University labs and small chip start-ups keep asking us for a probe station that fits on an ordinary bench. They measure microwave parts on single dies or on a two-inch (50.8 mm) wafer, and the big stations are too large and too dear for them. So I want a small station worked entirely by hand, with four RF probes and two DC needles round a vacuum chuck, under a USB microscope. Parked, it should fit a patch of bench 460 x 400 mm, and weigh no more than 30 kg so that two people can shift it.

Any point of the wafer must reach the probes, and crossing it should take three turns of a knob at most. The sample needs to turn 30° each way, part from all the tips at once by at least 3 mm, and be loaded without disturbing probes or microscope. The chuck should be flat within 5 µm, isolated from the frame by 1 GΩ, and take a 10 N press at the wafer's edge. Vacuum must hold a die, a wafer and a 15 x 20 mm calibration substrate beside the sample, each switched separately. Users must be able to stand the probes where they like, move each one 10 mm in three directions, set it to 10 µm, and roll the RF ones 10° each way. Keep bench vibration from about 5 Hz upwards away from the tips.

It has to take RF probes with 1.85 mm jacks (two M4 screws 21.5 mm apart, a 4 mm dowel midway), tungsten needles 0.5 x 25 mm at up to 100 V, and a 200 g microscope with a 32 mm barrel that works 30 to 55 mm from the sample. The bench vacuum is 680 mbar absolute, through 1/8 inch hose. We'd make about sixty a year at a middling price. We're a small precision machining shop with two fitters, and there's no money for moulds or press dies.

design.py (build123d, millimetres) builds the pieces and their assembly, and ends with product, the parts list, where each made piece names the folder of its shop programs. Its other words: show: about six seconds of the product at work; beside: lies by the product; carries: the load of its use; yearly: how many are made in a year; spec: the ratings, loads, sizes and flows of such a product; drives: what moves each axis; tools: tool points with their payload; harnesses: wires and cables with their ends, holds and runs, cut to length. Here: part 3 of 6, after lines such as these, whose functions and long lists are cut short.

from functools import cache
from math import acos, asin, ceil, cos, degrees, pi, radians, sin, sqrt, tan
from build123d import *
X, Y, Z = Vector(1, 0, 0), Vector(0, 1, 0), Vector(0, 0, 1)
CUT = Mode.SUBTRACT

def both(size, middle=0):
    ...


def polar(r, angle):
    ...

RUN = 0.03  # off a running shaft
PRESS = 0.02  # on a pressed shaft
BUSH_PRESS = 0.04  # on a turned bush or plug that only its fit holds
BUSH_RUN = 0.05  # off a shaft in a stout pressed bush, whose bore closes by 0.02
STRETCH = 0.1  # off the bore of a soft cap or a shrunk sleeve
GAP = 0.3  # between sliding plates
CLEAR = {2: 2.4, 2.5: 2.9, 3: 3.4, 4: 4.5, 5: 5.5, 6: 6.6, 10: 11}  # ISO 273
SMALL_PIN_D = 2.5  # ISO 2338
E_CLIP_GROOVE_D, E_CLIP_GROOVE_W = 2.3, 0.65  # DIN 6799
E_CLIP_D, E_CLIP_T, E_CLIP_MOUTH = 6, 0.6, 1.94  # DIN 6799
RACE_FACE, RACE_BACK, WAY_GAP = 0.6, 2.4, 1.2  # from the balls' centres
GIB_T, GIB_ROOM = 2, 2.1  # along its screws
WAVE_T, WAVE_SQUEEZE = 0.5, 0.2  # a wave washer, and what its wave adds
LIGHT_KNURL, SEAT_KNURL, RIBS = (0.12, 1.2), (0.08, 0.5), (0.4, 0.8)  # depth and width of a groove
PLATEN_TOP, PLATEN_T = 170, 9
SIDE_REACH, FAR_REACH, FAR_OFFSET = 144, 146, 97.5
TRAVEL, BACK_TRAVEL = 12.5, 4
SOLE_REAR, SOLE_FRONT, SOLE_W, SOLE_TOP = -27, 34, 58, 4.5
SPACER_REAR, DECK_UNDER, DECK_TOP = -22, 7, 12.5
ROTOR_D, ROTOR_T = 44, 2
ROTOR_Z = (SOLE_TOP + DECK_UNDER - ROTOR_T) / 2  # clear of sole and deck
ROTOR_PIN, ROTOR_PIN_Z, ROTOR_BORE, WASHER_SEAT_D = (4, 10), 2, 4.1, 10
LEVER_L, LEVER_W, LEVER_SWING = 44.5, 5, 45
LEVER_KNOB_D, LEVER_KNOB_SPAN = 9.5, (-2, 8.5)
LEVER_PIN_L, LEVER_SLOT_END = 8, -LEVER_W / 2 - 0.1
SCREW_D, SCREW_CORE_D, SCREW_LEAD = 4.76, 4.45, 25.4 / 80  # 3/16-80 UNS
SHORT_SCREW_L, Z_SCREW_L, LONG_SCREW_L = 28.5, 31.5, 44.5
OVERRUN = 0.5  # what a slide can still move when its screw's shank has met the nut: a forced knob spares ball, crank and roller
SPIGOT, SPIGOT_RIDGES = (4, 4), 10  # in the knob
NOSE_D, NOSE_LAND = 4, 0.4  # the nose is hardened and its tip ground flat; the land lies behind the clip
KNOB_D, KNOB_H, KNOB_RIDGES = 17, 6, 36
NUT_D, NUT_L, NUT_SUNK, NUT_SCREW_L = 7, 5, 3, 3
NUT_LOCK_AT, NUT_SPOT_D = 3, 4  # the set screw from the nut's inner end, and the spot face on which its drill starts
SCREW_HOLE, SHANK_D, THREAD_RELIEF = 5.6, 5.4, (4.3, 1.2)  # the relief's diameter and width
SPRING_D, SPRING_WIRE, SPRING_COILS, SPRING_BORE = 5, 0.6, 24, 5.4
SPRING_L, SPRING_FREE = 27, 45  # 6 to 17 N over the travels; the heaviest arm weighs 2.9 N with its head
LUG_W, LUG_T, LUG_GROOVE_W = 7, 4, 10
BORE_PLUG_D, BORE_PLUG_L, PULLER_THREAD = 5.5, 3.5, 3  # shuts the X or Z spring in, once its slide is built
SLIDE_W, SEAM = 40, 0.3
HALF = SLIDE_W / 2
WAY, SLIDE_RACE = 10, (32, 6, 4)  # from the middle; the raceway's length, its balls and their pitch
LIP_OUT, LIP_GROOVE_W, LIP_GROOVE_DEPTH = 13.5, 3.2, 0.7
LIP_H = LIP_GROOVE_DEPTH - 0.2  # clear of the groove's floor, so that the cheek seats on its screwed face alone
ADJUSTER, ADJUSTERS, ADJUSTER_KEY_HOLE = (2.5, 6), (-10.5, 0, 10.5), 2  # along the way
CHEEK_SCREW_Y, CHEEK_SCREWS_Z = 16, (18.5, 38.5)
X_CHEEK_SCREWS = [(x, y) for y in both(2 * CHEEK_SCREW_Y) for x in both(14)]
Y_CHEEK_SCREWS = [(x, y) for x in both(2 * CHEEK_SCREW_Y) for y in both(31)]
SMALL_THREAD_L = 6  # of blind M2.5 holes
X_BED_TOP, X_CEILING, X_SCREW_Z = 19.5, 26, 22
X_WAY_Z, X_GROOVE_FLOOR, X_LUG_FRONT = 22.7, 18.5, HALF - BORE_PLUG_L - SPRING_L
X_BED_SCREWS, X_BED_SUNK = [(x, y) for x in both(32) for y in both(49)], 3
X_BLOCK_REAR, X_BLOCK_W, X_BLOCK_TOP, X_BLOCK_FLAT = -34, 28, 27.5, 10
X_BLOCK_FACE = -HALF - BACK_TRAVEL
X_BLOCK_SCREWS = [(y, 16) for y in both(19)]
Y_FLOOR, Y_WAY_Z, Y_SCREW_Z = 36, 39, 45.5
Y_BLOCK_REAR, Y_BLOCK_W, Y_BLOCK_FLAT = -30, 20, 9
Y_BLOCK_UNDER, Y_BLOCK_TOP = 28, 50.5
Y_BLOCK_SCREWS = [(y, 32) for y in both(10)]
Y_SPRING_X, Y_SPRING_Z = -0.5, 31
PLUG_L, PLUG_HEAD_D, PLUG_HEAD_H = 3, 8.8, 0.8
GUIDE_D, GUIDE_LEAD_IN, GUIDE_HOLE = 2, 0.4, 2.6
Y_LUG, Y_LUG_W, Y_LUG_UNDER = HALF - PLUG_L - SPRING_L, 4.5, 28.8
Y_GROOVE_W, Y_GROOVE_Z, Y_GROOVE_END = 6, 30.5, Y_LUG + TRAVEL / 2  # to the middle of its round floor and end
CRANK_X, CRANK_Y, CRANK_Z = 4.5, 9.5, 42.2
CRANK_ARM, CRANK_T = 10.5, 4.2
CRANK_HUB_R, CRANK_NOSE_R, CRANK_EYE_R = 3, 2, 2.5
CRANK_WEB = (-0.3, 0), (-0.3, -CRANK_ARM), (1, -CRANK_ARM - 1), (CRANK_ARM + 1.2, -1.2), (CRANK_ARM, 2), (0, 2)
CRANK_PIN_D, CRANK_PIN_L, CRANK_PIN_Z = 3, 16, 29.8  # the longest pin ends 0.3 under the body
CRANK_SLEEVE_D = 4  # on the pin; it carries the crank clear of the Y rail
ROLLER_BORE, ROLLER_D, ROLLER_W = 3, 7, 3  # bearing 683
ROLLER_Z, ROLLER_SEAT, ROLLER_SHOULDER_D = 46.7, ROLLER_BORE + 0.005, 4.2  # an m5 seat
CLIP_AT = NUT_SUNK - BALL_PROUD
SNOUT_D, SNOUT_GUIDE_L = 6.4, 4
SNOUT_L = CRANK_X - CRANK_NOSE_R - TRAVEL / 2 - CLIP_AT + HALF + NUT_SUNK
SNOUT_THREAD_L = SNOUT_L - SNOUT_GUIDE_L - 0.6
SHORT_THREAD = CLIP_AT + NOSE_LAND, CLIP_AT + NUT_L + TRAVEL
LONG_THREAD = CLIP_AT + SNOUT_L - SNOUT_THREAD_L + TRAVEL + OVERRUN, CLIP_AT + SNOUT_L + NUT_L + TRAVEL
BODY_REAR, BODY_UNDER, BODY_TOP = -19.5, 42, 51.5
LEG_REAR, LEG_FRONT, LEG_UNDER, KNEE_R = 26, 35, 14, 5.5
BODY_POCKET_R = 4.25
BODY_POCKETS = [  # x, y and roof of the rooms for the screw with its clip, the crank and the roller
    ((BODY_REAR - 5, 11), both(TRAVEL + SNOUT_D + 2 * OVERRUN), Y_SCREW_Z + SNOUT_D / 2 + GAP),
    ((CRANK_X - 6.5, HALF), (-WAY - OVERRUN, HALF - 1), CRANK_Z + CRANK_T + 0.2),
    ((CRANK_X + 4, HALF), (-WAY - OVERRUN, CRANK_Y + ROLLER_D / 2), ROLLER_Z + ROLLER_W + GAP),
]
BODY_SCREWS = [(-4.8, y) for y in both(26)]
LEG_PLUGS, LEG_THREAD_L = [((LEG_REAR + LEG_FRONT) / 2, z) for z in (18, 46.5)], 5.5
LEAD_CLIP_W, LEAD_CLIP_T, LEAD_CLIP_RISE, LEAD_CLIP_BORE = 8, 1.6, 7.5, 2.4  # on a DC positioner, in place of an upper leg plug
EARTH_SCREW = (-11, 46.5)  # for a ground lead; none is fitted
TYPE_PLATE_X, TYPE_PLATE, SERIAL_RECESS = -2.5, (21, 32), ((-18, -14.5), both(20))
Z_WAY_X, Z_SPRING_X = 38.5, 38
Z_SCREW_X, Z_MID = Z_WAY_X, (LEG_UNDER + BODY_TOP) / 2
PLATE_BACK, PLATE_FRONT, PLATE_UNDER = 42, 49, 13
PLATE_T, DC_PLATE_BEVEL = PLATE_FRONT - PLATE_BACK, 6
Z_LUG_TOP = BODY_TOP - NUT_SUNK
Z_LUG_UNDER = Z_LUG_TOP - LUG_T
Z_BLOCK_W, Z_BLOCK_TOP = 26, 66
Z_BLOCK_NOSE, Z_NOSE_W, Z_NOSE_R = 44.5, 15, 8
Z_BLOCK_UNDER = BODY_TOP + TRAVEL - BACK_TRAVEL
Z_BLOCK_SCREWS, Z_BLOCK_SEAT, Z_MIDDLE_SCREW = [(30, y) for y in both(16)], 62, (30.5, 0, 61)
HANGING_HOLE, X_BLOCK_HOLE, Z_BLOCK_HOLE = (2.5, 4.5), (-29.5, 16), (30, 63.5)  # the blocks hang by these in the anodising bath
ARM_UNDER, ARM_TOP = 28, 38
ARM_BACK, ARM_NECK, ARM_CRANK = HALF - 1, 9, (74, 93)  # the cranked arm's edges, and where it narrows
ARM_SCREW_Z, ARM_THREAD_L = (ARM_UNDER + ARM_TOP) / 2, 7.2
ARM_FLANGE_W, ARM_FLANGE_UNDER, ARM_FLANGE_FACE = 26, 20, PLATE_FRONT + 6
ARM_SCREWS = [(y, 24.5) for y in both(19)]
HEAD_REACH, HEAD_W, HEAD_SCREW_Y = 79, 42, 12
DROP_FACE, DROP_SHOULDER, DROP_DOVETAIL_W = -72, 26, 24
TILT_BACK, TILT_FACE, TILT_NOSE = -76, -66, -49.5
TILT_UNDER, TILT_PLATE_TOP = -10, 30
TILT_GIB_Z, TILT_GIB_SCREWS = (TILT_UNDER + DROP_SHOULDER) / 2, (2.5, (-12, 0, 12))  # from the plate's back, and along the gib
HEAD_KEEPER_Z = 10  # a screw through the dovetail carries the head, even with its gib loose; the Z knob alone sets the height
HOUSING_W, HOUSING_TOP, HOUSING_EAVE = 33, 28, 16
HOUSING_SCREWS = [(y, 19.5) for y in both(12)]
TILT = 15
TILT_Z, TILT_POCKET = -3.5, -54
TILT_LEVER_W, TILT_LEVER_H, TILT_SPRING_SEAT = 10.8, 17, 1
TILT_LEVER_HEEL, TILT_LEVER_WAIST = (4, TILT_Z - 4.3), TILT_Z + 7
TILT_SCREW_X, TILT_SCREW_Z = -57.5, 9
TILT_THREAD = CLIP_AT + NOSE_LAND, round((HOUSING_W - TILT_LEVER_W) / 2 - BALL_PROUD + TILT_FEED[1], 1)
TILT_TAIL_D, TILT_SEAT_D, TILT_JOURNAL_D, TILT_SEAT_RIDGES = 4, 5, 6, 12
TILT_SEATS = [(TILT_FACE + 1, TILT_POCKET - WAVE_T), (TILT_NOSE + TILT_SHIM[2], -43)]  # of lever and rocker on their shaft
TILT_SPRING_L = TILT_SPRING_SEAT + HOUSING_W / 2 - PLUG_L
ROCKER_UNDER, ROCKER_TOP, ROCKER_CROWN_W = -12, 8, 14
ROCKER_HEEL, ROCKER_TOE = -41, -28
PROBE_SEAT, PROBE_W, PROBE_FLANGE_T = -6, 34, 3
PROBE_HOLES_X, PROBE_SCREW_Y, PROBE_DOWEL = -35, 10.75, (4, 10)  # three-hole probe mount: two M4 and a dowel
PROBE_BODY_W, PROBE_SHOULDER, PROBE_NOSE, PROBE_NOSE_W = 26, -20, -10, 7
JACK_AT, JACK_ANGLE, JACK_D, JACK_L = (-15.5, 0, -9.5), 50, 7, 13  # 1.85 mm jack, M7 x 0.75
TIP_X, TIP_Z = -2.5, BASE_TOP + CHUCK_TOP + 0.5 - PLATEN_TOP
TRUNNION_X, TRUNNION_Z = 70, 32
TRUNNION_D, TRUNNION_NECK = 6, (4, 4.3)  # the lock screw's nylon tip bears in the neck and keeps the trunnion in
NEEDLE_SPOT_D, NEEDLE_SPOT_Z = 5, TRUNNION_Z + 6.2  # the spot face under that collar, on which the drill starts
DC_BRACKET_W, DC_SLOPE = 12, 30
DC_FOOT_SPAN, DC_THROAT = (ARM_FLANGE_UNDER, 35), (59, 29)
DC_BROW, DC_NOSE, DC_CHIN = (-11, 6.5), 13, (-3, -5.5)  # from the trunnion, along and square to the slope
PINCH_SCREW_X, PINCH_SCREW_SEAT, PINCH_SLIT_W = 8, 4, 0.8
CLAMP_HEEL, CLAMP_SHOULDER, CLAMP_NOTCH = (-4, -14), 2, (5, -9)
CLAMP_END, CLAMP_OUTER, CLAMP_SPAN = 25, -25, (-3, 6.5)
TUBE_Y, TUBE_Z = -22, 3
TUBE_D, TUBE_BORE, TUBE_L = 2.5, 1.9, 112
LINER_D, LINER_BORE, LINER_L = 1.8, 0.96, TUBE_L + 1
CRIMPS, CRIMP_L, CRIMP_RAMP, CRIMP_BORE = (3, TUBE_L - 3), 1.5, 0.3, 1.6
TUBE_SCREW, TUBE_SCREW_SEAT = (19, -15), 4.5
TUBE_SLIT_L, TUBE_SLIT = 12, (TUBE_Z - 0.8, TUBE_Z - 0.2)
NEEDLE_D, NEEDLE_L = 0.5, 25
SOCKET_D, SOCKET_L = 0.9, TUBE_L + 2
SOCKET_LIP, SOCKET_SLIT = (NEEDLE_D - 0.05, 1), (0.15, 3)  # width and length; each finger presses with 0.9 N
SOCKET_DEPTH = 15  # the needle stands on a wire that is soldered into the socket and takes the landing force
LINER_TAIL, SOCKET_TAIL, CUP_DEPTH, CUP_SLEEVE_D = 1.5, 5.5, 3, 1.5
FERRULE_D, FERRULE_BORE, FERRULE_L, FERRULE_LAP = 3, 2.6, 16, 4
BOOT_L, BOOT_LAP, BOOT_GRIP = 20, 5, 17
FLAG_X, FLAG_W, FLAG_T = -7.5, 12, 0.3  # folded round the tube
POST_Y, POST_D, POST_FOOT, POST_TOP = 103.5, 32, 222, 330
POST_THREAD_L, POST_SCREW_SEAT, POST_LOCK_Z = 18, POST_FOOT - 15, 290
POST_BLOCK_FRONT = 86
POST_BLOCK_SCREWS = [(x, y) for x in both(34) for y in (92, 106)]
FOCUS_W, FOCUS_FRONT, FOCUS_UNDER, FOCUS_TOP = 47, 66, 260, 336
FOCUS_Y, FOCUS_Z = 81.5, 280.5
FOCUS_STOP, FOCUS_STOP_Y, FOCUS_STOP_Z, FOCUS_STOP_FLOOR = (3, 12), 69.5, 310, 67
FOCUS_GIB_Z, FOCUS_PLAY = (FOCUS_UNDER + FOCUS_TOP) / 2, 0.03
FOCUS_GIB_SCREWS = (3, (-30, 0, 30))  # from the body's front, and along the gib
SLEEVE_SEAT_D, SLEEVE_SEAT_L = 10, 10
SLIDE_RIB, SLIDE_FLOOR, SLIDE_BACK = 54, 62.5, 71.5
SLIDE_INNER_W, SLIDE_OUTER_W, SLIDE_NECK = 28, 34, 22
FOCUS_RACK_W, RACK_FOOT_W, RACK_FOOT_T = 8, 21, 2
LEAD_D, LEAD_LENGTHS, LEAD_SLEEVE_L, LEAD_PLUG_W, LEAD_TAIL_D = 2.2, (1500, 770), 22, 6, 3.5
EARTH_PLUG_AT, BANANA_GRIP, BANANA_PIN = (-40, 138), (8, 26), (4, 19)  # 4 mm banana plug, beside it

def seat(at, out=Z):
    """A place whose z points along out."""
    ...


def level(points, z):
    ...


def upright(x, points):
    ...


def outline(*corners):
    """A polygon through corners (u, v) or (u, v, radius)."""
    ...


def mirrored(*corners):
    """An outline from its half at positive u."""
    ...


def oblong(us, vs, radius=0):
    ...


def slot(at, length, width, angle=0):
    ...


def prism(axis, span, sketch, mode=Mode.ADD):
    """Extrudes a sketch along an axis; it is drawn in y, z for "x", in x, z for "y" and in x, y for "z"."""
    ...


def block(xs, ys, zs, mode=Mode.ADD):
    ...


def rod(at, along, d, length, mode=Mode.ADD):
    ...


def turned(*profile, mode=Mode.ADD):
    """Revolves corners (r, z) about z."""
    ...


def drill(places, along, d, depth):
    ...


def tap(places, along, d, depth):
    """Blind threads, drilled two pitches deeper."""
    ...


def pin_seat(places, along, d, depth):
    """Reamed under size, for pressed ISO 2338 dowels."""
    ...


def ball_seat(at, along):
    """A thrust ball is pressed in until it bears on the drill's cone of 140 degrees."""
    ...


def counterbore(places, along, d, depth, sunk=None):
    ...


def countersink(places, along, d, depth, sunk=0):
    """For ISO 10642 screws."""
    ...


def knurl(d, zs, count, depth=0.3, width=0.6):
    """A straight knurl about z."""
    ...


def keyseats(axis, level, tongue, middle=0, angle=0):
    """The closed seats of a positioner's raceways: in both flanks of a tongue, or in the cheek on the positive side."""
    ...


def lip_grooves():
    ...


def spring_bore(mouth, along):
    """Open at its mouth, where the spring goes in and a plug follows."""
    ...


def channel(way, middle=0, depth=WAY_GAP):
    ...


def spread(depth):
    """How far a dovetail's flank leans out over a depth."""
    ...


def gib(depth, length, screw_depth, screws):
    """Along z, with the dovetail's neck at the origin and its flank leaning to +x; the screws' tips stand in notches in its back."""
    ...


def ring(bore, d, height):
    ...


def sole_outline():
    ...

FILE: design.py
def make_magnet_knob():
    """From the lever's underside; the lever enters from +x."""
    r, (under, top) = LEVER_KNOB_D / 2, LEVER_KNOB_SPAN
    with BuildPart() as knob:
        turned((0, under), (r, under, 0.4), (r, top, 1), (0, top))
        prism("x", (LEVER_SLOT_END, r), slot((0, ROTOR_T / 2), LEVER_W + ROTOR_T + 0.1, ROTOR_T + 0.1), CUT)
        pin_seat([(0, 0, under)], Z, SMALL_PIN_D, LEVER_PIN_L)
    return knob.part


def make_base_spacer():
    apex, reach = LEVER_W / 2 / sin(radians(LEVER_SWING)), polar(50, LEVER_SWING)
    zs = (SOLE_TOP, DECK_UNDER)
    with BuildPart() as spacer:
        prism("z", zs, oblong((SPACER_REAR, SOLE_FRONT), both(SOLE_W), 1))
        drill([(0, 0, SOLE_TOP)], Z, ROTOR_D + 1, DECK_UNDER - SOLE_TOP)
        prism("z", zs, outline((apex, 0), (apex - reach[0], reach[1]), (apex - reach[0], -reach[1])), CUT)  # its edges stop the lever
        drill(level(X_BED_SCREWS, SOLE_TOP), Z, CLEAR[3], DECK_UNDER - SOLE_TOP)
    return spacer.part


def make_base_deck():
    with BuildPart() as deck:
        prism("z", (DECK_UNDER, DECK_TOP), sole_outline())
        prism(
            "z", (LEG_UNDER - BACK_TRAVEL - 0.5, DECK_TOP), oblong((LEG_FRONT - BACK_TRAVEL - 1.5, SOLE_FRONT + 5), both(SLIDE_W + TRAVEL + 1.5), 2), CUT
        )  # clears the Z slide
        pin_seat([(0, 0, DECK_UNDER)], Z, ROTOR_PIN[0], DECK_TOP - DECK_UNDER)
        drill([(0, 0, DECK_UNDER)], Z, WASHER_SEAT_D, ROTOR_Z + ROTOR_T + WAVE_T - DECK_UNDER)
        drill(level(X_BED_SCREWS, DECK_UNDER), Z, CLEAR[3], DECK_TOP - DECK_UNDER)
    return deck.part


def make_x_bed():
    stop = X_LUG_FRONT + TRAVEL - BACK_TRAVEL + OVERRUN
    with BuildPart() as bed:
        block(both(SLIDE_W), both(SOLE_W), (DECK_TOP, X_BED_TOP))
        block(both(SLIDE_W), channel(WAY, 0, -WAY_GAP), (X_BED_TOP, X_CEILING - GAP))
        keyseats("z", X_WAY_Z, tongue=True)
        prism("z", (X_GROOVE_FLOOR, X_CEILING), oblong((-HALF - 5, stop), both(LUG_GROOVE_W), 1.5), CUT)
        spring_bore((HALF, 0, X_SCREW_Z), -X)
        counterbore(level(X_BED_SCREWS, X_BED_TOP), -Z, 3, X_BED_TOP - DECK_TOP, X_BED_SUNK)
        tap(upright(-HALF, X_BLOCK_SCREWS), X, 2.5, SMALL_THREAD_L)
    return bed.part


def make_saddle():
    groove_l = 2 * (HALF + Y_GROOVE_END)
    with BuildPart() as saddle:
        block(both(SLIDE_W), both(SLIDE_W), (X_CEILING, Y_FLOOR))
        chamfer(saddle.edges().filter_by(Axis.X), SEAM)
        for groove in lip_grooves():
            block(both(SLIDE_W), groove, (X_CEILING, X_CEILING + LIP_GROOVE_DEPTH), CUT)
            block(groove, both(SLIDE_W), (Y_FLOOR - LIP_GROOVE_DEPTH, Y_FLOOR), CUT)
        block((-HALF, X_LUG_FRONT), both(LUG_W), (X_BED_TOP + GAP, X_CEILING))
        ball_seat((-HALF, 0, X_SCREW_Z), X)
        prism("z", (Y_GROOVE_Z, Y_FLOOR), slot((Y_SPRING_X, -HALF), groove_l + Y_GROOVE_W, Y_GROOVE_W, 90), CUT)  # the rail's lug runs here
        rod((Y_SPRING_X, Y_GROOVE_END, Y_GROOVE_Z), -Y, Y_GROOVE_W, groove_l, CUT)
        with Locations((Y_SPRING_X, Y_GROOVE_END, Y_GROOVE_Z)):
            Sphere(Y_GROOVE_W / 2, mode=CUT)
        drill([(Y_SPRING_X, HALF, Y_SPRING_Z)], -Y, SPRING_BORE, SPRING_L)
        drill([(Y_SPRING_X, HALF, Y_SPRING_Z)], -Y, NUT_D, PLUG_L + 0.5)
        pin_seat([(CRANK_X, CRANK_Y, CRANK_PIN_Z)], Z, CRANK_PIN_D, CRANK_PIN_L)
        counterbore(level(X_CHEEK_SCREWS, Y_FLOOR), -Z, 2.5, Y_FLOOR)
        tap(level(Y_CHEEK_SCREWS, Y_FLOOR), -Z, 2.5, SMALL_THREAD_L)
        tap(upright(-HALF, Y_BLOCK_SCREWS), X, 2.5, SMALL_THREAD_L)
    return saddle.part


def adjusting_cheek(fixed, about, mouths, along):
    """The fixed cheek's mirror image, with the threads of the adjusting screws."""
    with BuildPart() as cheek:
        add(fixed)
        mirror(about=about, mode=Mode.REPLACE)
        drill(mouths, along, ADJUSTER[0], HALF - WAY)
    return cheek.part


ADJUSTER_MOUTHS = [
    ([(x, -HALF, X_WAY_Z) for x in ADJUSTERS], Y), ([(-HALF, y, Y_WAY_Z) for y in ADJUSTERS], X), ([(Z_WAY_X, -HALF, Z_MID + z) for z in ADJUSTERS], Y)
]


def make_x_adjusting_cheek():
    return adjusting_cheek(make_x_cheek(), Plane.XZ, *ADJUSTER_MOUTHS[0])


def make_y_adjusting_cheek():
    return adjusting_cheek(make_y_cheek(), Plane.YZ, *ADJUSTER_MOUTHS[1])


def make_z_adjusting_cheek():
    return adjusting_cheek(make_z_cheek(), Plane.XZ, *ADJUSTER_MOUTHS[2])


def make_x_cheek():
    with BuildPart() as cheek:
        block(both(SLIDE_W), (WAY + WAY_GAP, HALF), (X_BED_TOP + GAP, X_CEILING))
        chamfer(cheek.edges().filter_by(Axis.X).group_by(Axis.Y)[-1], SEAM)
        block(both(SLIDE_W), (WAY + WAY_GAP, LIP_OUT), (X_CEILING, X_CEILING + LIP_H))
        keyseats("z", X_WAY_Z, tongue=False)
        drill(level(X_CHEEK_SCREWS, X_CEILING), -Z, 2.5, X_CEILING)
    return cheek.part


def make_y_cheek():
    with BuildPart() as cheek:
        block((WAY + WAY_GAP, HALF), both(SLIDE_W), (Y_FLOOR, BODY_UNDER - GAP))
        chamfer(cheek.edges().filter_by(Axis.X), SEAM)
        block((WAY + WAY_GAP, LIP_OUT), both(SLIDE_W - 2 * (SEAM + 1)), (Y_FLOOR - LIP_H, Y_FLOOR))
        keyseats("z", Y_WAY_Z, tongue=False, angle=90)
        counterbore(level(Y_CHEEK_SCREWS, BODY_UNDER - GAP), -Z, 2.5, BODY_UNDER)
    return cheek.part


def make_y_rail():
    """Its slot round the crank's sleeve keeps the slide captive."""
    with BuildPart() as rail:
        block(channel(WAY, 0, -WAY_GAP), both(SLIDE_W), (Y_FLOOR + GAP, BODY_UNDER))
        keyseats("z", Y_WAY_Z, tongue=True, angle=90)
        block(both(Y_LUG_W, Y_SPRING_X), (Y_LUG - LUG_T, Y_LUG), (Y_LUG_UNDER, Y_FLOOR + GAP))
        drill([(Y_SPRING_X, Y_LUG, Y_SPRING_Z)], -Y, GUIDE_HOLE, LUG_T)
        prism("z", (Y_FLOOR, BODY_UNDER), slot((CRANK_X, CRANK_Y), TRAVEL + CRANK_SLEEVE_D + 2 * OVERRUN, CRANK_SLEEVE_D + 2 * GAP, 90), CUT)
        drill(level(BODY_SCREWS, BODY_UNDER), -Z, 3, BODY_UNDER - Y_FLOOR)
    return rail.part


def make_bell_crank():
    """About its pivot: the screw pushes the nose at -y, and the roller stands at +x."""
    with BuildPart() as crank:
        with BuildSketch() as plan:
            Polygon(*CRANK_WEB, align=None)
            for centre, r in ((0, 0), CRANK_HUB_R), ((0, -CRANK_ARM), CRANK_NOSE_R), ((CRANK_ARM, 0), CRANK_EYE_R):
                with Locations(centre):
                    Circle(r)
            fillet([corner for line in plan.edges().filter_by(GeomType.LINE) for corner in line.vertices()], 1.1)
        extrude(amount=CRANK_T)
        rod((CRANK_ARM, 0, 0), Z, ROLLER_SHOULDER_D, ROLLER_Z - CRANK_Z)
        rod((CRANK_ARM, 0, 0), Z, ROLLER_SEAT, ROLLER_Z + ROLLER_W - CRANK_Z)
        chamfer(crank.edges().group_by(Axis.Z)[-1], 0.2)
        drill([(0, 0, 0)], Z, CRANK_PIN_D + RUN, CRANK_T)
    return crank.part


def make_crank_sleeve():
    return ring(CRANK_PIN_D + BUSH_RUN, CRANK_SLEEVE_D, CRANK_Z - Y_FLOOR)

def make_positioner_body():
    with BuildPart() as body:
        prism(
            "y", both(SLIDE_W),
            outline(
                (BODY_REAR, BODY_UNDER), (LEG_REAR, BODY_UNDER, KNEE_R), (LEG_REAR, LEG_UNDER), (LEG_FRONT, LEG_UNDER), (LEG_FRONT, BODY_TOP),
                (BODY_REAR, BODY_TOP)
            )
        )
        chamfer([edge for face in body.faces().filter_by(Axis.Y) for edge in face.edges()], 0.3)
        block((LEG_FRONT, PLATE_BACK - GAP), channel(WAY, 0, -WAY_GAP), (LEG_UNDER, BODY_TOP))
        keyseats("x", Z_WAY_X, tongue=True, middle=Z_MID, angle=90)
        prism("x", (LEG_FRONT, PLATE_BACK), oblong(both(LUG_GROOVE_W), (Z_LUG_UNDER - BACK_TRAVEL - OVERRUN, BODY_TOP + 5), 1.5), CUT)
        spring_bore((Z_SPRING_X, 0, LEG_UNDER), Z)
        for xs, ys, roof in BODY_POCKETS:
            prism("z", (BODY_UNDER, roof), oblong(xs, ys, BODY_POCKET_R), CUT)
        prism("z", (BODY_TOP - 0.2, BODY_TOP), oblong(*SERIAL_RECESS, 1), CUT)
        countersink(level(BODY_SCREWS, BODY_TOP), -Z, 3, BODY_TOP - BODY_UNDER)
        tap(level(Z_BLOCK_SCREWS, BODY_TOP), -Z, 2.5, 6.5)
        tap(level([Z_MIDDLE_SCREW[:2]], BODY_TOP), -Z, 3, 7.5)
        for side in (-1, 1):
            tap([(x, side * HALF, z) for x, z in LEG_PLUGS], Y * -side, 4, LEG_THREAD_L)
        tap([(EARTH_SCREW[0], -HALF, EARTH_SCREW[1])], Y, 2.5, SMALL_THREAD_L)
    return body.part


def make_z_cheek():
    zs = (LEG_UNDER, BODY_TOP)
    with BuildPart() as cheek:
        block((LEG_FRONT + GAP, PLATE_BACK), (WAY + WAY_GAP, HALF), zs)
        chamfer(cheek.edges().filter_by(Axis.Z).group_by(Axis.Y)[-1], 0.4)
        block((PLATE_BACK, PLATE_BACK + LIP_H), (WAY + WAY_GAP, LIP_OUT), zs)
        keyseats("x", Z_WAY_X, tongue=False, middle=Z_MID, angle=90)
        drill([(PLATE_BACK, CHEEK_SCREW_Y, z) for z in CHEEK_SCREWS_Z], -X, 3, PLATE_BACK - LEG_FRONT)
    return cheek.part


def make_z_plate():
    with BuildPart() as plate:
        block((PLATE_BACK, PLATE_FRONT), both(SLIDE_W), (PLATE_UNDER, BODY_TOP))
        chamfer(plate.edges().filter_by(Axis.Z), 0.4)
        for groove in lip_grooves():
            block((PLATE_BACK, PLATE_BACK + LIP_GROOVE_DEPTH), groove, (PLATE_UNDER, BODY_TOP), CUT)
        block((LEG_FRONT + 0.5, PLATE_BACK), both(LUG_W), (Z_LUG_UNDER, Z_LUG_TOP))
        ball_seat((Z_SCREW_X, 0, Z_LUG_TOP), -Z)
        counterbore([(PLATE_FRONT, side * CHEEK_SCREW_Y, z) for side in (-1, 1) for z in CHEEK_SCREWS_Z], -X, 3, PLATE_T)
        drill(upright(PLATE_FRONT, ARM_SCREWS), -X, 3, PLATE_T)
    return plate.part


def make_dc_plate():
    """The Z plate of a DC positioner has its top corners cut off."""
    square = make_z_plate()
    with BuildPart() as plate:
        add(square)
        for side in (-1, 1):
            corner = outline((side * HALF, BODY_TOP - DC_PLATE_BEVEL), (side * HALF, BODY_TOP), (side * (HALF - DC_PLATE_BEVEL), BODY_TOP))
            prism("x", (PLATE_BACK, PLATE_FRONT), corner, CUT)
    return plate.part


def nut_block_section(width, under, top, flat):
    return mirrored((width / 2, under), (width / 2, top - (width - flat) / 2), (flat / 2, top))


def nut_seat(at, along, lock_way):
    """From the nut's inner end: its seat with a shoulder, and the spot-faced thread for the set screw that secures it."""
    lock = Vector(at) + along * NUT_LOCK_AT
    drill([Vector(at) - along * NUT_SUNK], along, NUT_D, NUT_SUNK + NUT_L)
    drill([at], along, SCREW_HOLE, 2 * NUT_L)
    drill([lock], lock_way, 3, 12)
    drill([lock + lock_way * (NUT_D / 2 + NUT_SCREW_L)], lock_way, NUT_SPOT_D, 12)


SIDE_LOCK_ANGLE, Z_LOCK_ANGLE = 155, -60
SIDE_LOCK_WAY, Z_LOCK_WAY = Vector(0, *polar(1, SIDE_LOCK_ANGLE)), Vector(*polar(1, Z_LOCK_ANGLE))
NUT_SEATS = [
    ((X_BLOCK_FACE - NUT_SUNK, 0, X_SCREW_Z), -X, SIDE_LOCK_WAY), ((-HALF - NUT_SUNK, 0, Y_SCREW_Z), -X, SIDE_LOCK_WAY),
    ((Z_SCREW_X, 0, Z_BLOCK_UNDER), Z, Z_LOCK_WAY)
]


def make_x_nut_block():
    with BuildPart() as holder:
        prism("x", (X_BLOCK_REAR, -HALF), nut_block_section(X_BLOCK_W, DECK_TOP, X_BLOCK_TOP, X_BLOCK_FLAT))
        block((X_BLOCK_FACE, -HALF), both(X_BLOCK_W), (X_GROOVE_FLOOR, X_BLOCK_TOP), CUT)  # the saddle runs back to this face
        nut_seat(*NUT_SEATS[0])
        counterbore(upright(X_BLOCK_REAR, X_BLOCK_SCREWS), X, 2.5, -HALF - X_BLOCK_REAR)
        for side in (-1, 1):
            drill([(X_BLOCK_HOLE[0], side * X_BLOCK_W / 2, X_BLOCK_HOLE[1])], Y * -side, *HANGING_HOLE)
    return holder.part


def make_y_nut_block():
    with BuildPart() as holder:
        prism("x", (Y_BLOCK_REAR, -HALF), nut_block_section(Y_BLOCK_W, Y_BLOCK_UNDER, Y_BLOCK_TOP, Y_BLOCK_FLAT))
        nut_seat(*NUT_SEATS[1])
        counterbore(upright(Y_BLOCK_REAR, Y_BLOCK_SCREWS), X, 2.5, -HALF - Y_BLOCK_REAR)
        drill([(Y_BLOCK_REAR, 0, Y_WAY_Z)], X, ADJUSTER_KEY_HOLE, -HALF - Y_BLOCK_REAR)  # to the middle adjusting screw
    return holder.part


def make_z_nut_block():
    step, half, below = LEG_FRONT - 0.2, Z_BLOCK_W / 2, (BODY_TOP, Z_BLOCK_UNDER)
    nose = [(Z_BLOCK_NOSE, y, Z_NOSE_R) for y in both(Z_NOSE_W)]
    with BuildPart() as holder:
        prism("z", (BODY_TOP, Z_BLOCK_TOP), outline((LEG_REAR, -half), (step, -half), *nose, (step, half), (LEG_REAR, half)))
        chamfer(holder.edges().group_by(Axis.Z)[-1], 0.3)
        block((PLATE_BACK - GAP, PLATE_FRONT), both(Z_BLOCK_W), below, CUT)  # the slide rises to this face
        for ys in both(LUG_GROOVE_W), (-HALF, -WAY), (WAY, HALF):  # room for its lug and cheeks
            prism("z", below, oblong((step, PLATE_FRONT), ys, 1.5), CUT)
        nut_seat(*NUT_SEATS[2])
        counterbore(level(Z_BLOCK_SCREWS, Z_BLOCK_TOP), -Z, 2.5, Z_BLOCK_TOP, Z_BLOCK_TOP - Z_BLOCK_SEAT)
        counterbore(level([Z_MIDDLE_SCREW[:2]], Z_BLOCK_TOP), -Z, 3, Z_BLOCK_TOP, Z_BLOCK_TOP - Z_MIDDLE_SCREW[2])
        drill([(Z_BLOCK_HOLE[0], -Z_BLOCK_W / 2, Z_BLOCK_HOLE[1])], Y, *HANGING_HOLE)
    return holder.part


def clip_groove():
    return CLIP_AT - E_CLIP_T, CLIP_AT - E_CLIP_T + E_CLIP_GROOVE_W


def thread_relief(span):
    return span[1] - THREAD_RELIEF[1], span[1]


def lead_screw(length, span):
    """3/16-80 UNS, from its flat tip; the knob is pressed onto the knurled spigot."""
    r, nose, spigot, end = SCREW_D / 2, (NOSE_D - RUN) / 2, (SPIGOT[0] + PRESS) / 2, length + SPIGOT[1]
    nose_l, (near, far) = span[0], clip_groove()
    root, plain, (thread_end, shoulder) = THREAD_RELIEF[0] / 2, SHANK_D / 2, thread_relief(span)
    with BuildPart() as screw:
        turned(
            (0, 0), (nose - 0.2, 0), (nose, 0.2), (nose, nose_l), (r, nose_l + r - nose), (r, thread_end), (root, thread_end), (root, shoulder),
            (plain, shoulder), (plain, length), (spigot, length), (spigot, end - 0.5), (spigot - 0.2, end), (0, end)
        )
        turned((E_CLIP_GROOVE_D / 2, near), (r, near), (r, far), (E_CLIP_GROOVE_D / 2, far), mode=CUT)
        knurl(2 * spigot, (length + 0.5, end), SPIGOT_RIDGES, *SEAT_KNURL)
    return screw.part


@cache
def make_lead_screw():
    return lead_screw(SHORT_SCREW_L, SHORT_THREAD)


def make_z_screw():
    return lead_screw(Z_SCREW_L, SHORT_THREAD)


def make_cross_screw():
    return lead_screw(LONG_SCREW_L, LONG_THREAD)


def make_tilt_screw():
    return lead_screw(SHORT_SCREW_L, TILT_THREAD)


@cache
def make_screw_knob():
    with BuildPart() as knob:
        rod((0, 0, 0), Z, KNOB_D, KNOB_H)
        chamfer(knob.edges().filter_by(GeomType.CIRCLE), 0.5)
        knurl(KNOB_D, (0, KNOB_H), KNOB_RIDGES, *LIGHT_KNURL)
        drill([(0, 0, 0)], Z, SPIGOT[0], SPIGOT[1] + 0.5)
    return knob.part


@cache
def make_lead_nut():
    with BuildPart() as nut:
        rod((0, 0, 0), Z, NUT_D + PRESS, NUT_L)
        chamfer(nut.edges().filter_by(GeomType.CIRCLE), 0.3)
        drill([(0, 0, 0)], Z, SCREW_D, NUT_L)
    return nut.part


def make_guide_nut():
    """Its seat lies as a lead nut's does, and its snout points to -z."""
    r, snout = (NUT_D + PRESS) / 2, SNOUT_D / 2
    with BuildPart() as nut:
        turned((0, -SNOUT_L), (snout, -SNOUT_L), (snout, 0), (r, r - snout), (r, NUT_L - 0.3), (r - 0.3, NUT_L), (0, NUT_L))
        drill([(0, 0, NUT_L)], -Z, NOSE_D, NUT_L + SNOUT_L)
        drill([(0, 0, NUT_L)], -Z, SCREW_CORE_D, NUT_L + SNOUT_L - SNOUT_GUIDE_L)
        drill([(0, 0, NUT_L)], -Z, SCREW_D, NUT_L + SNOUT_THREAD_L)
    return nut.part


def make_bore_plug():
    """Pressed in flush. A rod in its thread guides the spring meanwhile, and draws the plug for service."""
    with BuildPart() as plug:
        rod((0, 0, 0), Z, BORE_PLUG_D + BUSH_PRESS, BORE_PLUG_L)
        chamfer(plug.edges().filter_by(GeomType.CIRCLE), 0.2)
        drill([(0, 0, 0)], Z, PULLER_THREAD, BORE_PLUG_L)
    return plug.part


def make_slide_spring():
    return ring(SPRING_D - 2 * SPRING_WIRE, SPRING_D, SPRING_L)


def make_tilt_spring():
    return ring(SPRING_D - 2 * SPRING_WIRE, SPRING_D, TILT_SPRING_L)


@cache
def make_spring_plug():
    r, bore, head, top = (NUT_D + BUSH_PRESS) / 2, GUIDE_D / 2, PLUG_HEAD_D / 2, PLUG_HEAD_H
    with BuildPart() as plug:
        turned((bore, -PLUG_L), (r - 0.3, -PLUG_L), (r, 0.5 - PLUG_L), (r, 0), (head, 0), (head, top - 0.3), (head - 0.3, top), (bore, top))
    return plug.part


def make_spring_guide():
    with BuildPart() as guide:
        rod((0, 0, 0), -Z, GUIDE_D + PRESS, SLIDE_W - 0.5)
        chamfer(guide.edges().filter_by(GeomType.CIRCLE), GUIDE_LEAD_IN)
    return guide.part


# ================================================================ RF arms, tilt head and probe
def arm_flange(top):
    block((PLATE_FRONT, ARM_FLANGE_FACE), both(ARM_FLANGE_W), (ARM_FLANGE_UNDER, top))
    drill(upright(PLATE_FRONT, ARM_SCREWS), X, CLEAR[3], ARM_FLANGE_FACE - PLATE_FRONT)


def make_short_arm():
    end = SIDE_REACH - HEAD_REACH
    with BuildPart() as arm:
        block((PLATE_FRONT, end), both(SLIDE_W), (ARM_UNDER, ARM_TOP))
        chamfer(arm.edges().group_by(Axis.Z)[-1], 0.4)
        arm_flange(ARM_UNDER)
        tap([(end, side * HEAD_SCREW_Y, ARM_SCREW_Z) for side in (-1, 1)], -X, 3, ARM_THREAD_L)
    return arm.part


def make_cranked_arm():
    end, (wide, narrow), (near, far) = HEAD_REACH - FAR_OFFSET, ARM_CRANK, both(HEAD_W, FAR_REACH)
    with BuildPart() as arm:
        prism("z", (ARM_UNDER, ARM_TOP), outline(
            (PLATE_FRONT, ARM_BACK), (far, ARM_BACK, 8), (far, end), (near, end),
            (near, ARM_NECK, 9), (narrow, ARM_NECK, 11), (wide, -HALF, 8), (PLATE_FRONT, -HALF)))
        chamfer(arm.edges().group_by(Axis.Z)[-1], 0.4)
        arm_flange(ARM_UNDER)
        tap([(FAR_REACH + side * HEAD_SCREW_Y, end, ARM_SCREW_Z) for side in (-1, 1)], Y, 3, ARM_THREAD_L)
    return arm.part


def drop_flank(x):
    """Half the width of the drop slide's dovetail at x."""
    return DROP_DOVETAIL_W / 2 + spread(x - DROP_FACE)


def drop_dovetail(gib_room=0):
    return outline(*[(x, drop_flank(x) + gib_room) for x in (DROP_FACE, TILT_BACK)], *[(x, -drop_flank(x)) for x in (TILT_BACK, DROP_FACE)])


def make_drop_slide():
    with BuildPart() as slide:
        block((-HEAD_REACH, DROP_FACE), both(HEAD_W), (DROP_SHOULDER, ARM_TOP))
        chamfer(slide.edges().filter_by(Axis.Z).group_by(Axis.X)[-1], 2)
        chamfer(slide.edges().group_by(Axis.Z)[-1], 0.4)
        prism("z", (TILT_UNDER, DROP_SHOULDER), drop_dovetail())
        counterbore([(TILT_BACK, 0, HEAD_KEEPER_Z)], X, 2.5, DROP_FACE - TILT_BACK)
        counterbore([(DROP_FACE, side * HEAD_SCREW_Y, ARM_SCREW_Z) for side in (-1, 1)], -X, 3, HEAD_REACH + DROP_FACE)
    return slide.part


def make_tilt_gib():
    return gib(DROP_FACE - TILT_BACK - 0.1, DROP_SHOULDER - TILT_UNDER - 1, *TILT_GIB_SCREWS)


def make_tilt_plate():
    screw_depth, screws = TILT_GIB_SCREWS
    with BuildPart() as plate:
        block((TILT_BACK, TILT_FACE), both(HEAD_W), (TILT_UNDER, TILT_PLATE_TOP))
        chamfer(plate.edges().filter_by(Axis.X), 3)
        block((TILT_BACK, DROP_FACE), both(HEAD_W), (DROP_SHOULDER, TILT_PLATE_TOP), CUT)
        prism("z", (TILT_UNDER, DROP_SHOULDER), drop_dovetail(GIB_ROOM), CUT)
        drill([(TILT_BACK + screw_depth, HEAD_W / 2, TILT_GIB_Z + z) for z in screws], -Y, 3, 12)
        counterbore(upright(DROP_FACE, HOUSING_SCREWS), X, 3, TILT_FACE - DROP_FACE)
        drill([(DROP_FACE, 0, TILT_Z)], X, TILT_TAIL_D, TILT_FACE - DROP_FACE)
        drill([(DROP_FACE, 0, HEAD_KEEPER_Z)], X, 2.5, TILT_FACE - DROP_FACE)
    return plate.part


def make_tilt_housing():
    wall = TILT_LEVER_W / 2 * cos(radians(TILT)) + TILT_LEVER_H * sin(radians(TILT)) + OVERRUN
    with BuildPart() as housing:
        prism("y", both(HOUSING_W), outline((TILT_FACE, TILT_UNDER), (TILT_NOSE, TILT_UNDER), (TILT_NOSE, HOUSING_EAVE), (TILT_FACE, HOUSING_TOP)))
        prism("x", (TILT_FACE, TILT_POCKET), oblong((-wall, wall), (TILT_Z - 5, TILT_Z + TILT_LEVER_H + 2), 3), CUT)
        drill([(TILT_NOSE, 0, TILT_Z)], -X, TILT_JOURNAL_D, TILT_NOSE - TILT_POCKET)
        drill([(TILT_SCREW_X, -HOUSING_W / 2, TILT_SCREW_Z)], Y, NUT_D, HOUSING_W)
        drill(
            [(TILT_SCREW_X, y, TILT_SCREW_Z) for y in both(HOUSING_W - NUT_L)], X, 3, TILT_NOSE - TILT_SCREW_X
        )  # for the nut's set screw, on either side
        tap(upright(TILT_FACE, HOUSING_SCREWS), X, 3, 6)
    return housing.part


@cache
def make_tilt_lever():
    """The screw pushes from +y."""
    half, top = TILT_LEVER_W / 2, TILT_Z + TILT_LEVER_H
    back, front = TILT_FACE + GAP, TILT_POCKET - WAVE_T
    with BuildPart() as lever:
        prism("x", (back, front), mirrored((*TILT_LEVER_HEEL, 3.5), (half, TILT_LEVER_WAIST), (half, top)))
        prism("y", (-half, TILT_SPRING_SEAT), oblong((TILT_SCREW_X - 3.5, front + 5), (TILT_SCREW_Z - 5, top + 5), 2), CUT)
        ball_seat((TILT_SCREW_X, half, TILT_SCREW_Z), -Y)
        drill([(back, 0, TILT_Z)], X, TILT_SEAT_D, front - back)
    return lever.part


def make_left_tilt_lever():
    right = make_tilt_lever()
    with BuildPart() as lever:
        add(right)
        mirror(about=Plane.XZ, mode=Mode.REPLACE)
    return lever.part


def make_tilt_shaft():
    """Along z, which is the head's x: tail journal, knurled lever seat, front journal, knurled rocker seat."""
    (lever, journal), (rocker, end), r = *TILT_SEATS, (TILT_SEAT_D + PRESS) / 2
    tail, tail_r, journal_r = DROP_FACE + 1, (TILT_TAIL_D - RUN) / 2, (TILT_JOURNAL_D - RUN) / 2
    with BuildPart() as shaft:
        turned(
            (0, tail), (tail_r - 0.3, tail), (tail_r, tail + 0.3), (tail_r, lever - 0.5), (r, lever), (r, journal), (journal_r, journal), (journal_r, rocker),
            (r, rocker), (r, end - 0.3), (r - 0.3, end), (0, end)
        )
        for start, finish in TILT_SEATS:
            knurl(2 * r, (start + 0.5, finish - 0.5), TILT_SEAT_RIDGES, *SEAT_KNURL)
    return shaft.part


def make_rocker():
    (back, shaft_end), shelf = TILT_SEATS[1], PROBE_SEAT - ROCKER_UNDER
    with BuildPart() as rocker:
        prism("x", (back, ROCKER_HEEL), mirrored((PROBE_W / 2, ROCKER_UNDER), (PROBE_W / 2, PROBE_SEAT + 2), (ROCKER_CROWN_W / 2, ROCKER_TOP)))
        block((ROCKER_HEEL, ROCKER_TOE), both(PROBE_W), (ROCKER_UNDER, PROBE_SEAT))
        drill([(back, 0, TILT_Z)], X, TILT_SEAT_D, shaft_end + 0.5 - back)
        drill([(PROBE_HOLES_X, y, PROBE_SEAT) for y in both(2 * PROBE_SCREW_Y)], -Z, 4, shelf)
        pin_seat([(PROBE_HOLES_X, 0, PROBE_SEAT)], -Z, PROBE_DOWEL[0], shelf)
    return rocker.part


JACK_WAY = Vector(-cos(radians(JACK_ANGLE)), 0, sin(radians(JACK_ANGLE)))


def make_rf_probe():
    heel, toe, nose, top = ROCKER_HEEL + 0.5, ROCKER_TOE + 0.5, PROBE_NOSE, PROBE_SEAT + PROBE_FLANGE_T
    half, corners = PROBE_BODY_W / 2, [(nose, y, 2) for y in both(PROBE_NOSE_W)]
    with BuildPart() as probe:
        prism("z", (TIP_Z + 2.5, top), outline((toe, -half), (PROBE_SHOULDER, -half), *corners, (PROBE_SHOULDER, half), (toe, half)))
        prism("y", both(PROBE_W), outline((toe + 1, top), (-20.5, -11), (-12, top - 1), (nose, top - 1), (nose, top)), CUT)
        prism("z", (PROBE_SEAT, top), oblong((heel, toe + 0.5), both(PROBE_W), 1))
        rod(JACK_AT, JACK_WAY, JACK_D, JACK_L)
        drill([Vector(JACK_AT) + JACK_WAY * JACK_L], -JACK_WAY, 4.75, 3)
        drill([(PROBE_HOLES_X, side * PROBE_SCREW_Y, top) for side in (-1, 1)], -Z, CLEAR[4], PROBE_FLANGE_T)
        drill([(PROBE_HOLES_X, 0, top)], -Z, PROBE_DOWEL[0] + 0.1, PROBE_FLANGE_T)
    return probe.part


def make_probe_tip():
    length = 12
    with BuildPart() as tip:
        with Locations(seat((TIP_X, 0, TIP_Z + 0.1), Vector(-1, 0, 0.85))):
            Cone(0.1, 0.6, length, align=(Align.CENTER, Align.CENTER, Align.MIN))
        block((PROBE_SHOULDER, PROBE_NOSE), both(PROBE_NOSE_W), (TIP_Z, 0), CUT)
    return tip.part


def make_dust_cap():
    bore, r, mouth, top = (JACK_D - STRETCH) / 2, JACK_D / 2 + 0.8, 3, JACK_L + 3
    with BuildPart() as cap:
        turned((bore, mouth), (r, mouth, 0.6), (r, top, 3), (0, top), (0, JACK_L), (bore, JACK_L))
    return cap.part


# ================================================================ Needle holder
SLOPE = Location((TRUNNION_X, 0, TRUNNION_Z), (0, DC_SLOPE, 0))
SLOPE_UP = Vector(sin(radians(DC_SLOPE)), 0, cos(radians(DC_SLOPE)))


def on_slope(along, up):
    """x and z of a point that is measured from the trunnion, along and square to the bracket's slope."""
    point = (SLOPE * Location((along, 0, up))).position
    return point.X, point.Z


def make_dc_bracket():
    top, nose, chin, slit, (low, high) = DC_BROW[1], DC_NOSE, DC_CHIN[1], PINCH_SLIT_W / 2, DC_FOOT_SPAN
    pinch = (SLOPE * Location((PINCH_SCREW_X, 0, top))).position
    with BuildPart() as bracket:
        prism("y", both(DC_BRACKET_W), outline(
            (PLATE_FRONT, low), (DC_THROAT[0], low), (*DC_THROAT, 2), (*on_slope(*DC_CHIN), 2),
            on_slope(nose, chin), (*on_slope(nose, top), 1.5), on_slope(*DC_BROW), (PLATE_FRONT, high)))
        drill([(TRUNNION_X, -DC_BRACKET_W / 2, TRUNNION_Z)], Y, TRUNNION_D, DC_BRACKET_W)
        prism("y", both(DC_BRACKET_W), outline(on_slope(0, -slit), on_slope(nose, -slit), on_slope(nose, slit), on_slope(0, slit)), CUT)
        counterbore([pinch], -SLOPE_UP, 2.5, top, top - PINCH_SCREW_SEAT)
        drill([pinch], -SLOPE_UP, 2.5, top - chin)
        drill([(TRUNNION_X, 0, TRUNNION_Z)], Z, 4, 10)
        drill([(TRUNNION_X, 0, NEEDLE_SPOT_Z)], Z, NEEDLE_SPOT_D, 10)
        arm_flange(high)
    return bracket.part


def make_tube_clamp():
    (under, top), heel, end, outer, inner = CLAMP_SPAN, CLAMP_HEEL[0], CLAMP_END, CLAMP_OUTER, -DC_BRACKET_W / 2
    with BuildPart() as clamp:
        prism("z", (under, top), outline(
            (heel, inner), (*CLAMP_HEEL, 1), (CLAMP_SHOULDER, outer, 1), (end, outer),
            (end, CLAMP_NOTCH[1]), (*CLAMP_NOTCH, 2), (CLAMP_NOTCH[0], inner)))
        rod((0, inner, 0), Y, TRUNNION_D - RUN, DC_BRACKET_W)
        chamfer(clamp.edges().group_by(Axis.Y)[-1], 0.3)
        drill([(0, -TRUNNION_NECK[1] / 2, 0)], Y, TRUNNION_D, TRUNNION_NECK[1])
        rod((0, -TRUNNION_NECK[1] / 2, 0), Y, *TRUNNION_NECK)
        drill([(heel, TUBE_Y, TUBE_Z)], X, TUBE_D, end - heel)
        block((end - TUBE_SLIT_L, end), (outer, inner), TUBE_SLIT, CUT)
        counterbore([(*TUBE_SCREW, top)], -Z, 2.5, 4, top - TUBE_SCREW_SEAT)
        drill([(*TUBE_SCREW, top)], -Z, 2.5, top - under)
    return clamp.part


def crimped(d, neck_d, length, tail=0):
    """Corners (r, z) along a wall that the crimps draw in."""
    steps = ((d, -CRIMP_L / 2 - CRIMP_RAMP), (neck_d, -CRIMP_L / 2), (neck_d, CRIMP_L / 2), (d, CRIMP_L / 2 + CRIMP_RAMP))
    return [(d / 2, -tail), *[(across / 2, z + along) for z in CRIMPS for across, along in steps], (d / 2, length)]


def make_shield_tube():
    with BuildPart() as tube:
        turned(*crimped(TUBE_D, CRIMP_BORE + TUBE_D - TUBE_BORE, TUBE_L), *crimped(TUBE_BORE, CRIMP_BORE, TUBE_L)[::-1])
    return tube.part


def make_tube_liner():
    with BuildPart() as liner:
        turned(*crimped(LINER_D, CRIMP_BORE + PRESS, LINER_L, LINER_TAIL), *crimped(LINER_BORE, SOCKET_D - PRESS, LINER_L, LINER_TAIL)[::-1])
    return liner.part


def make_socket_core():
    cup_floor = CUP_DEPTH - SOCKET_TAIL
    with BuildPart() as wire:
        rod((0, 0, cup_floor), Z, NEEDLE_D, SOCKET_L - SOCKET_DEPTH - cup_floor)
    return wire.part


def make_braid_ferrule():
    return ring(FERRULE_BORE, FERRULE_D, FERRULE_L)


def make_needle_socket():
    """Its mouth is split into two fingers, which the needle springs apart."""
    (width, length), (lip_d, lip_l) = SOCKET_SLIT, SOCKET_LIP
    with BuildPart() as socket:
        rod((0, 0, -SOCKET_TAIL), Z, SOCKET_D, SOCKET_TAIL + SOCKET_L)
        drill([(0, 0, 0)], Z, lip_d, SOCKET_L)
        drill([(0, 0, -SOCKET_TAIL)], Z, NEEDLE_D + RUN, SOCKET_TAIL + SOCKET_L - lip_l)
        block(both(width), both(2 * SOCKET_D), (SOCKET_L - length, SOCKET_L), CUT)
    return socket.part


def make_needle():
    with BuildPart() as needle:
        turned((0, 0), (0.03, 0), (NEEDLE_D / 2, 3), (NEEDLE_D / 2, NEEDLE_L), (0, NEEDLE_L))
    return needle.part


def flag(length):
    """Round the tube, which lies along x."""
    with BuildPart() as marker:
        rod((-FLAG_W / 2, 0, 0), X, TUBE_D + 2 * FLAG_T, FLAG_W)
        prism("y", both(FLAG_T), oblong(both(FLAG_W), (0, length), 1))
        drill([(-FLAG_W / 2, 0, 0)], X, TUBE_D + RUN, FLAG_W)
    return marker.part


def make_boot():
    """From the tube's rear end, away from it; it is shrunk over the ferrule, and grips the lead."""
    bore, wide, step = LEAD_D / 2, (FERRULE_D - STRETCH) / 2, FERRULE_L - FERRULE_LAP
    with BuildPart() as boot:
        turned((wide, -BOOT_LAP), (1.8, -BOOT_LAP), (1.8, step), (1.4, step + 3), (1.4, BOOT_L), (bore, BOOT_L), (bore, step + 1), (wide, step))
    return boot.part


def make_lead_clip():
    """Its screw lies along y, and its loop above."""
    loop_d, half = LEAD_CLIP_BORE + LEAD_CLIP_T, LEAD_CLIP_W / 2
    loop = (-half, loop_d / 2, LEAD_CLIP_RISE)
    with BuildPart() as clip:
        prism("y", (0, LEAD_CLIP_T), mirrored((half, -half, 3), (half, LEAD_CLIP_RISE - 1)))
        rod(loop, X, loop_d, LEAD_CLIP_W)
        drill([loop], X, LEAD_CLIP_BORE, LEAD_CLIP_W)
        drill([(0, 0, 0)], Y, CLEAR[4], LEAD_CLIP_T)
    return clip.part


def make_lead_sleeve():
    bore = (LEAD_TAIL_D - STRETCH) / 2
    with BuildPart() as sleeve:
        turned((bore, 0), (2, 0), (2.5, 3), (2.5, LEAD_SLEEVE_L), (bore, LEAD_SLEEVE_L))
    return sleeve.part

def make_lead_plug():
    """From the sleeve's mouth."""
    tail = LEAD_TAIL_D / 2
    with BuildPart() as plug:
        turned((0, -LEAD_SLEEVE_L), (tail, -LEAD_SLEEVE_L), (tail, 0), (2.2, 8), (2.6, 8), (2.6, 28), (1.85, 28), (1.85, 24), (0, 24))
        prism("z", (8, 22), oblong(both(LEAD_PLUG_W), both(LEAD_PLUG_W), 1.2))
    return plug.part


def make_earth_plug():
    """From the end at which the wire enters."""
    (grip_d, grip_l), (pin_d, pin_l) = BANANA_GRIP, BANANA_PIN
    with BuildPart() as plug:
        turned((0, 0), (2.5, 0), (grip_d / 2, 6), (grip_d / 2, grip_l, 0.5), (pin_d / 2, grip_l), (pin_d / 2, grip_l + pin_l, 1.5), (0, grip_l + pin_l))
    return plug.part


# ================================================================ Microscope stand
def make_post_block():
    with BuildPart() as base:
        prism("z", (PLATEN_TOP, POST_FOOT), oblong(both(FOCUS_W), (POST_BLOCK_FRONT, POST_Y + FOCUS_W / 2), 3))
        chamfer(base.edges().group_by(Axis.Z)[-1], 1)
        counterbore([(0, POST_Y, PLATEN_TOP)], Z, 10, POST_FOOT, POST_SCREW_SEAT - PLATEN_TOP)
        tap(level(POST_BLOCK_SCREWS, PLATEN_TOP), Z, 5, 13)
    return base.part


def make_post():
    with BuildPart() as post:
        rod((0, 0, 0), Z, POST_D - RUN, POST_TOP - POST_FOOT)
        chamfer(post.edges().group_by(Axis.Z)[-1], 1)
        tap([(0, 0, 0)], Z, 10, POST_THREAD_L)
    return post.part


def focus_flank(y):
    """Half the width of the focus slide's dovetail at y."""
    return SLIDE_NECK / 2 + spread(y - FOCUS_FRONT)


def focus_dovetail(play=0, gib_room=0):
    neck = FOCUS_FRONT - GAP
    return outline(*[(focus_flank(y) + play, y) for y in (neck, SLIDE_BACK)], *[(-focus_flank(y) - play - gib_room, y) for y in (SLIDE_BACK, neck)])


def make_focus_gib():
    return gib(SLIDE_BACK - FOCUS_FRONT - 0.1, FOCUS_TOP - FOCUS_UNDER - 2, *FOCUS_GIB_SCREWS)


def make_focus_body():
    half, (screw_depth, screws) = FOCUS_W / 2, FOCUS_GIB_SCREWS
    with BuildPart() as body:
        prism("z", (FOCUS_UNDER, FOCUS_TOP), mirrored((half, FOCUS_FRONT, 1), (half, POST_Y)))
        rod((0, POST_Y, FOCUS_UNDER), Z, FOCUS_W, FOCUS_TOP - FOCUS_UNDER)
        chamfer(body.edges().group_by(Axis.Z)[-1], 0.6)
        prism("z", (FOCUS_UNDER, FOCUS_TOP), focus_dovetail(FOCUS_PLAY, GIB_ROOM), CUT)
        block(both(RACK_FOOT_W + 2 * GAP), (SLIDE_BACK, SLIDE_BACK + RACK_FOOT_T + GAP), (FOCUS_UNDER, FOCUS_TOP), CUT)
        block(both(FOCUS_RACK_W + 1), (SLIDE_BACK, FOCUS_Y - 3), (FOCUS_UNDER, FOCUS_TOP), CUT)
        drill([(0, POST_Y, FOCUS_UNDER)], Z, POST_D, POST_TOP - FOCUS_UNDER)
        drill([(-half, FOCUS_Y, FOCUS_Z)], X, SLEEVE_SEAT_D, FOCUS_W)
        drill([(0, POST_Y, POST_LOCK_Z)], Y, 6, half)
        drill([(-half, FOCUS_FRONT + screw_depth, FOCUS_GIB_Z + z) for z in screws], X, 3, 12)
        drill([(half, FOCUS_STOP_Y, FOCUS_STOP_Z)], -X, *FOCUS_STOP)
    return body.part
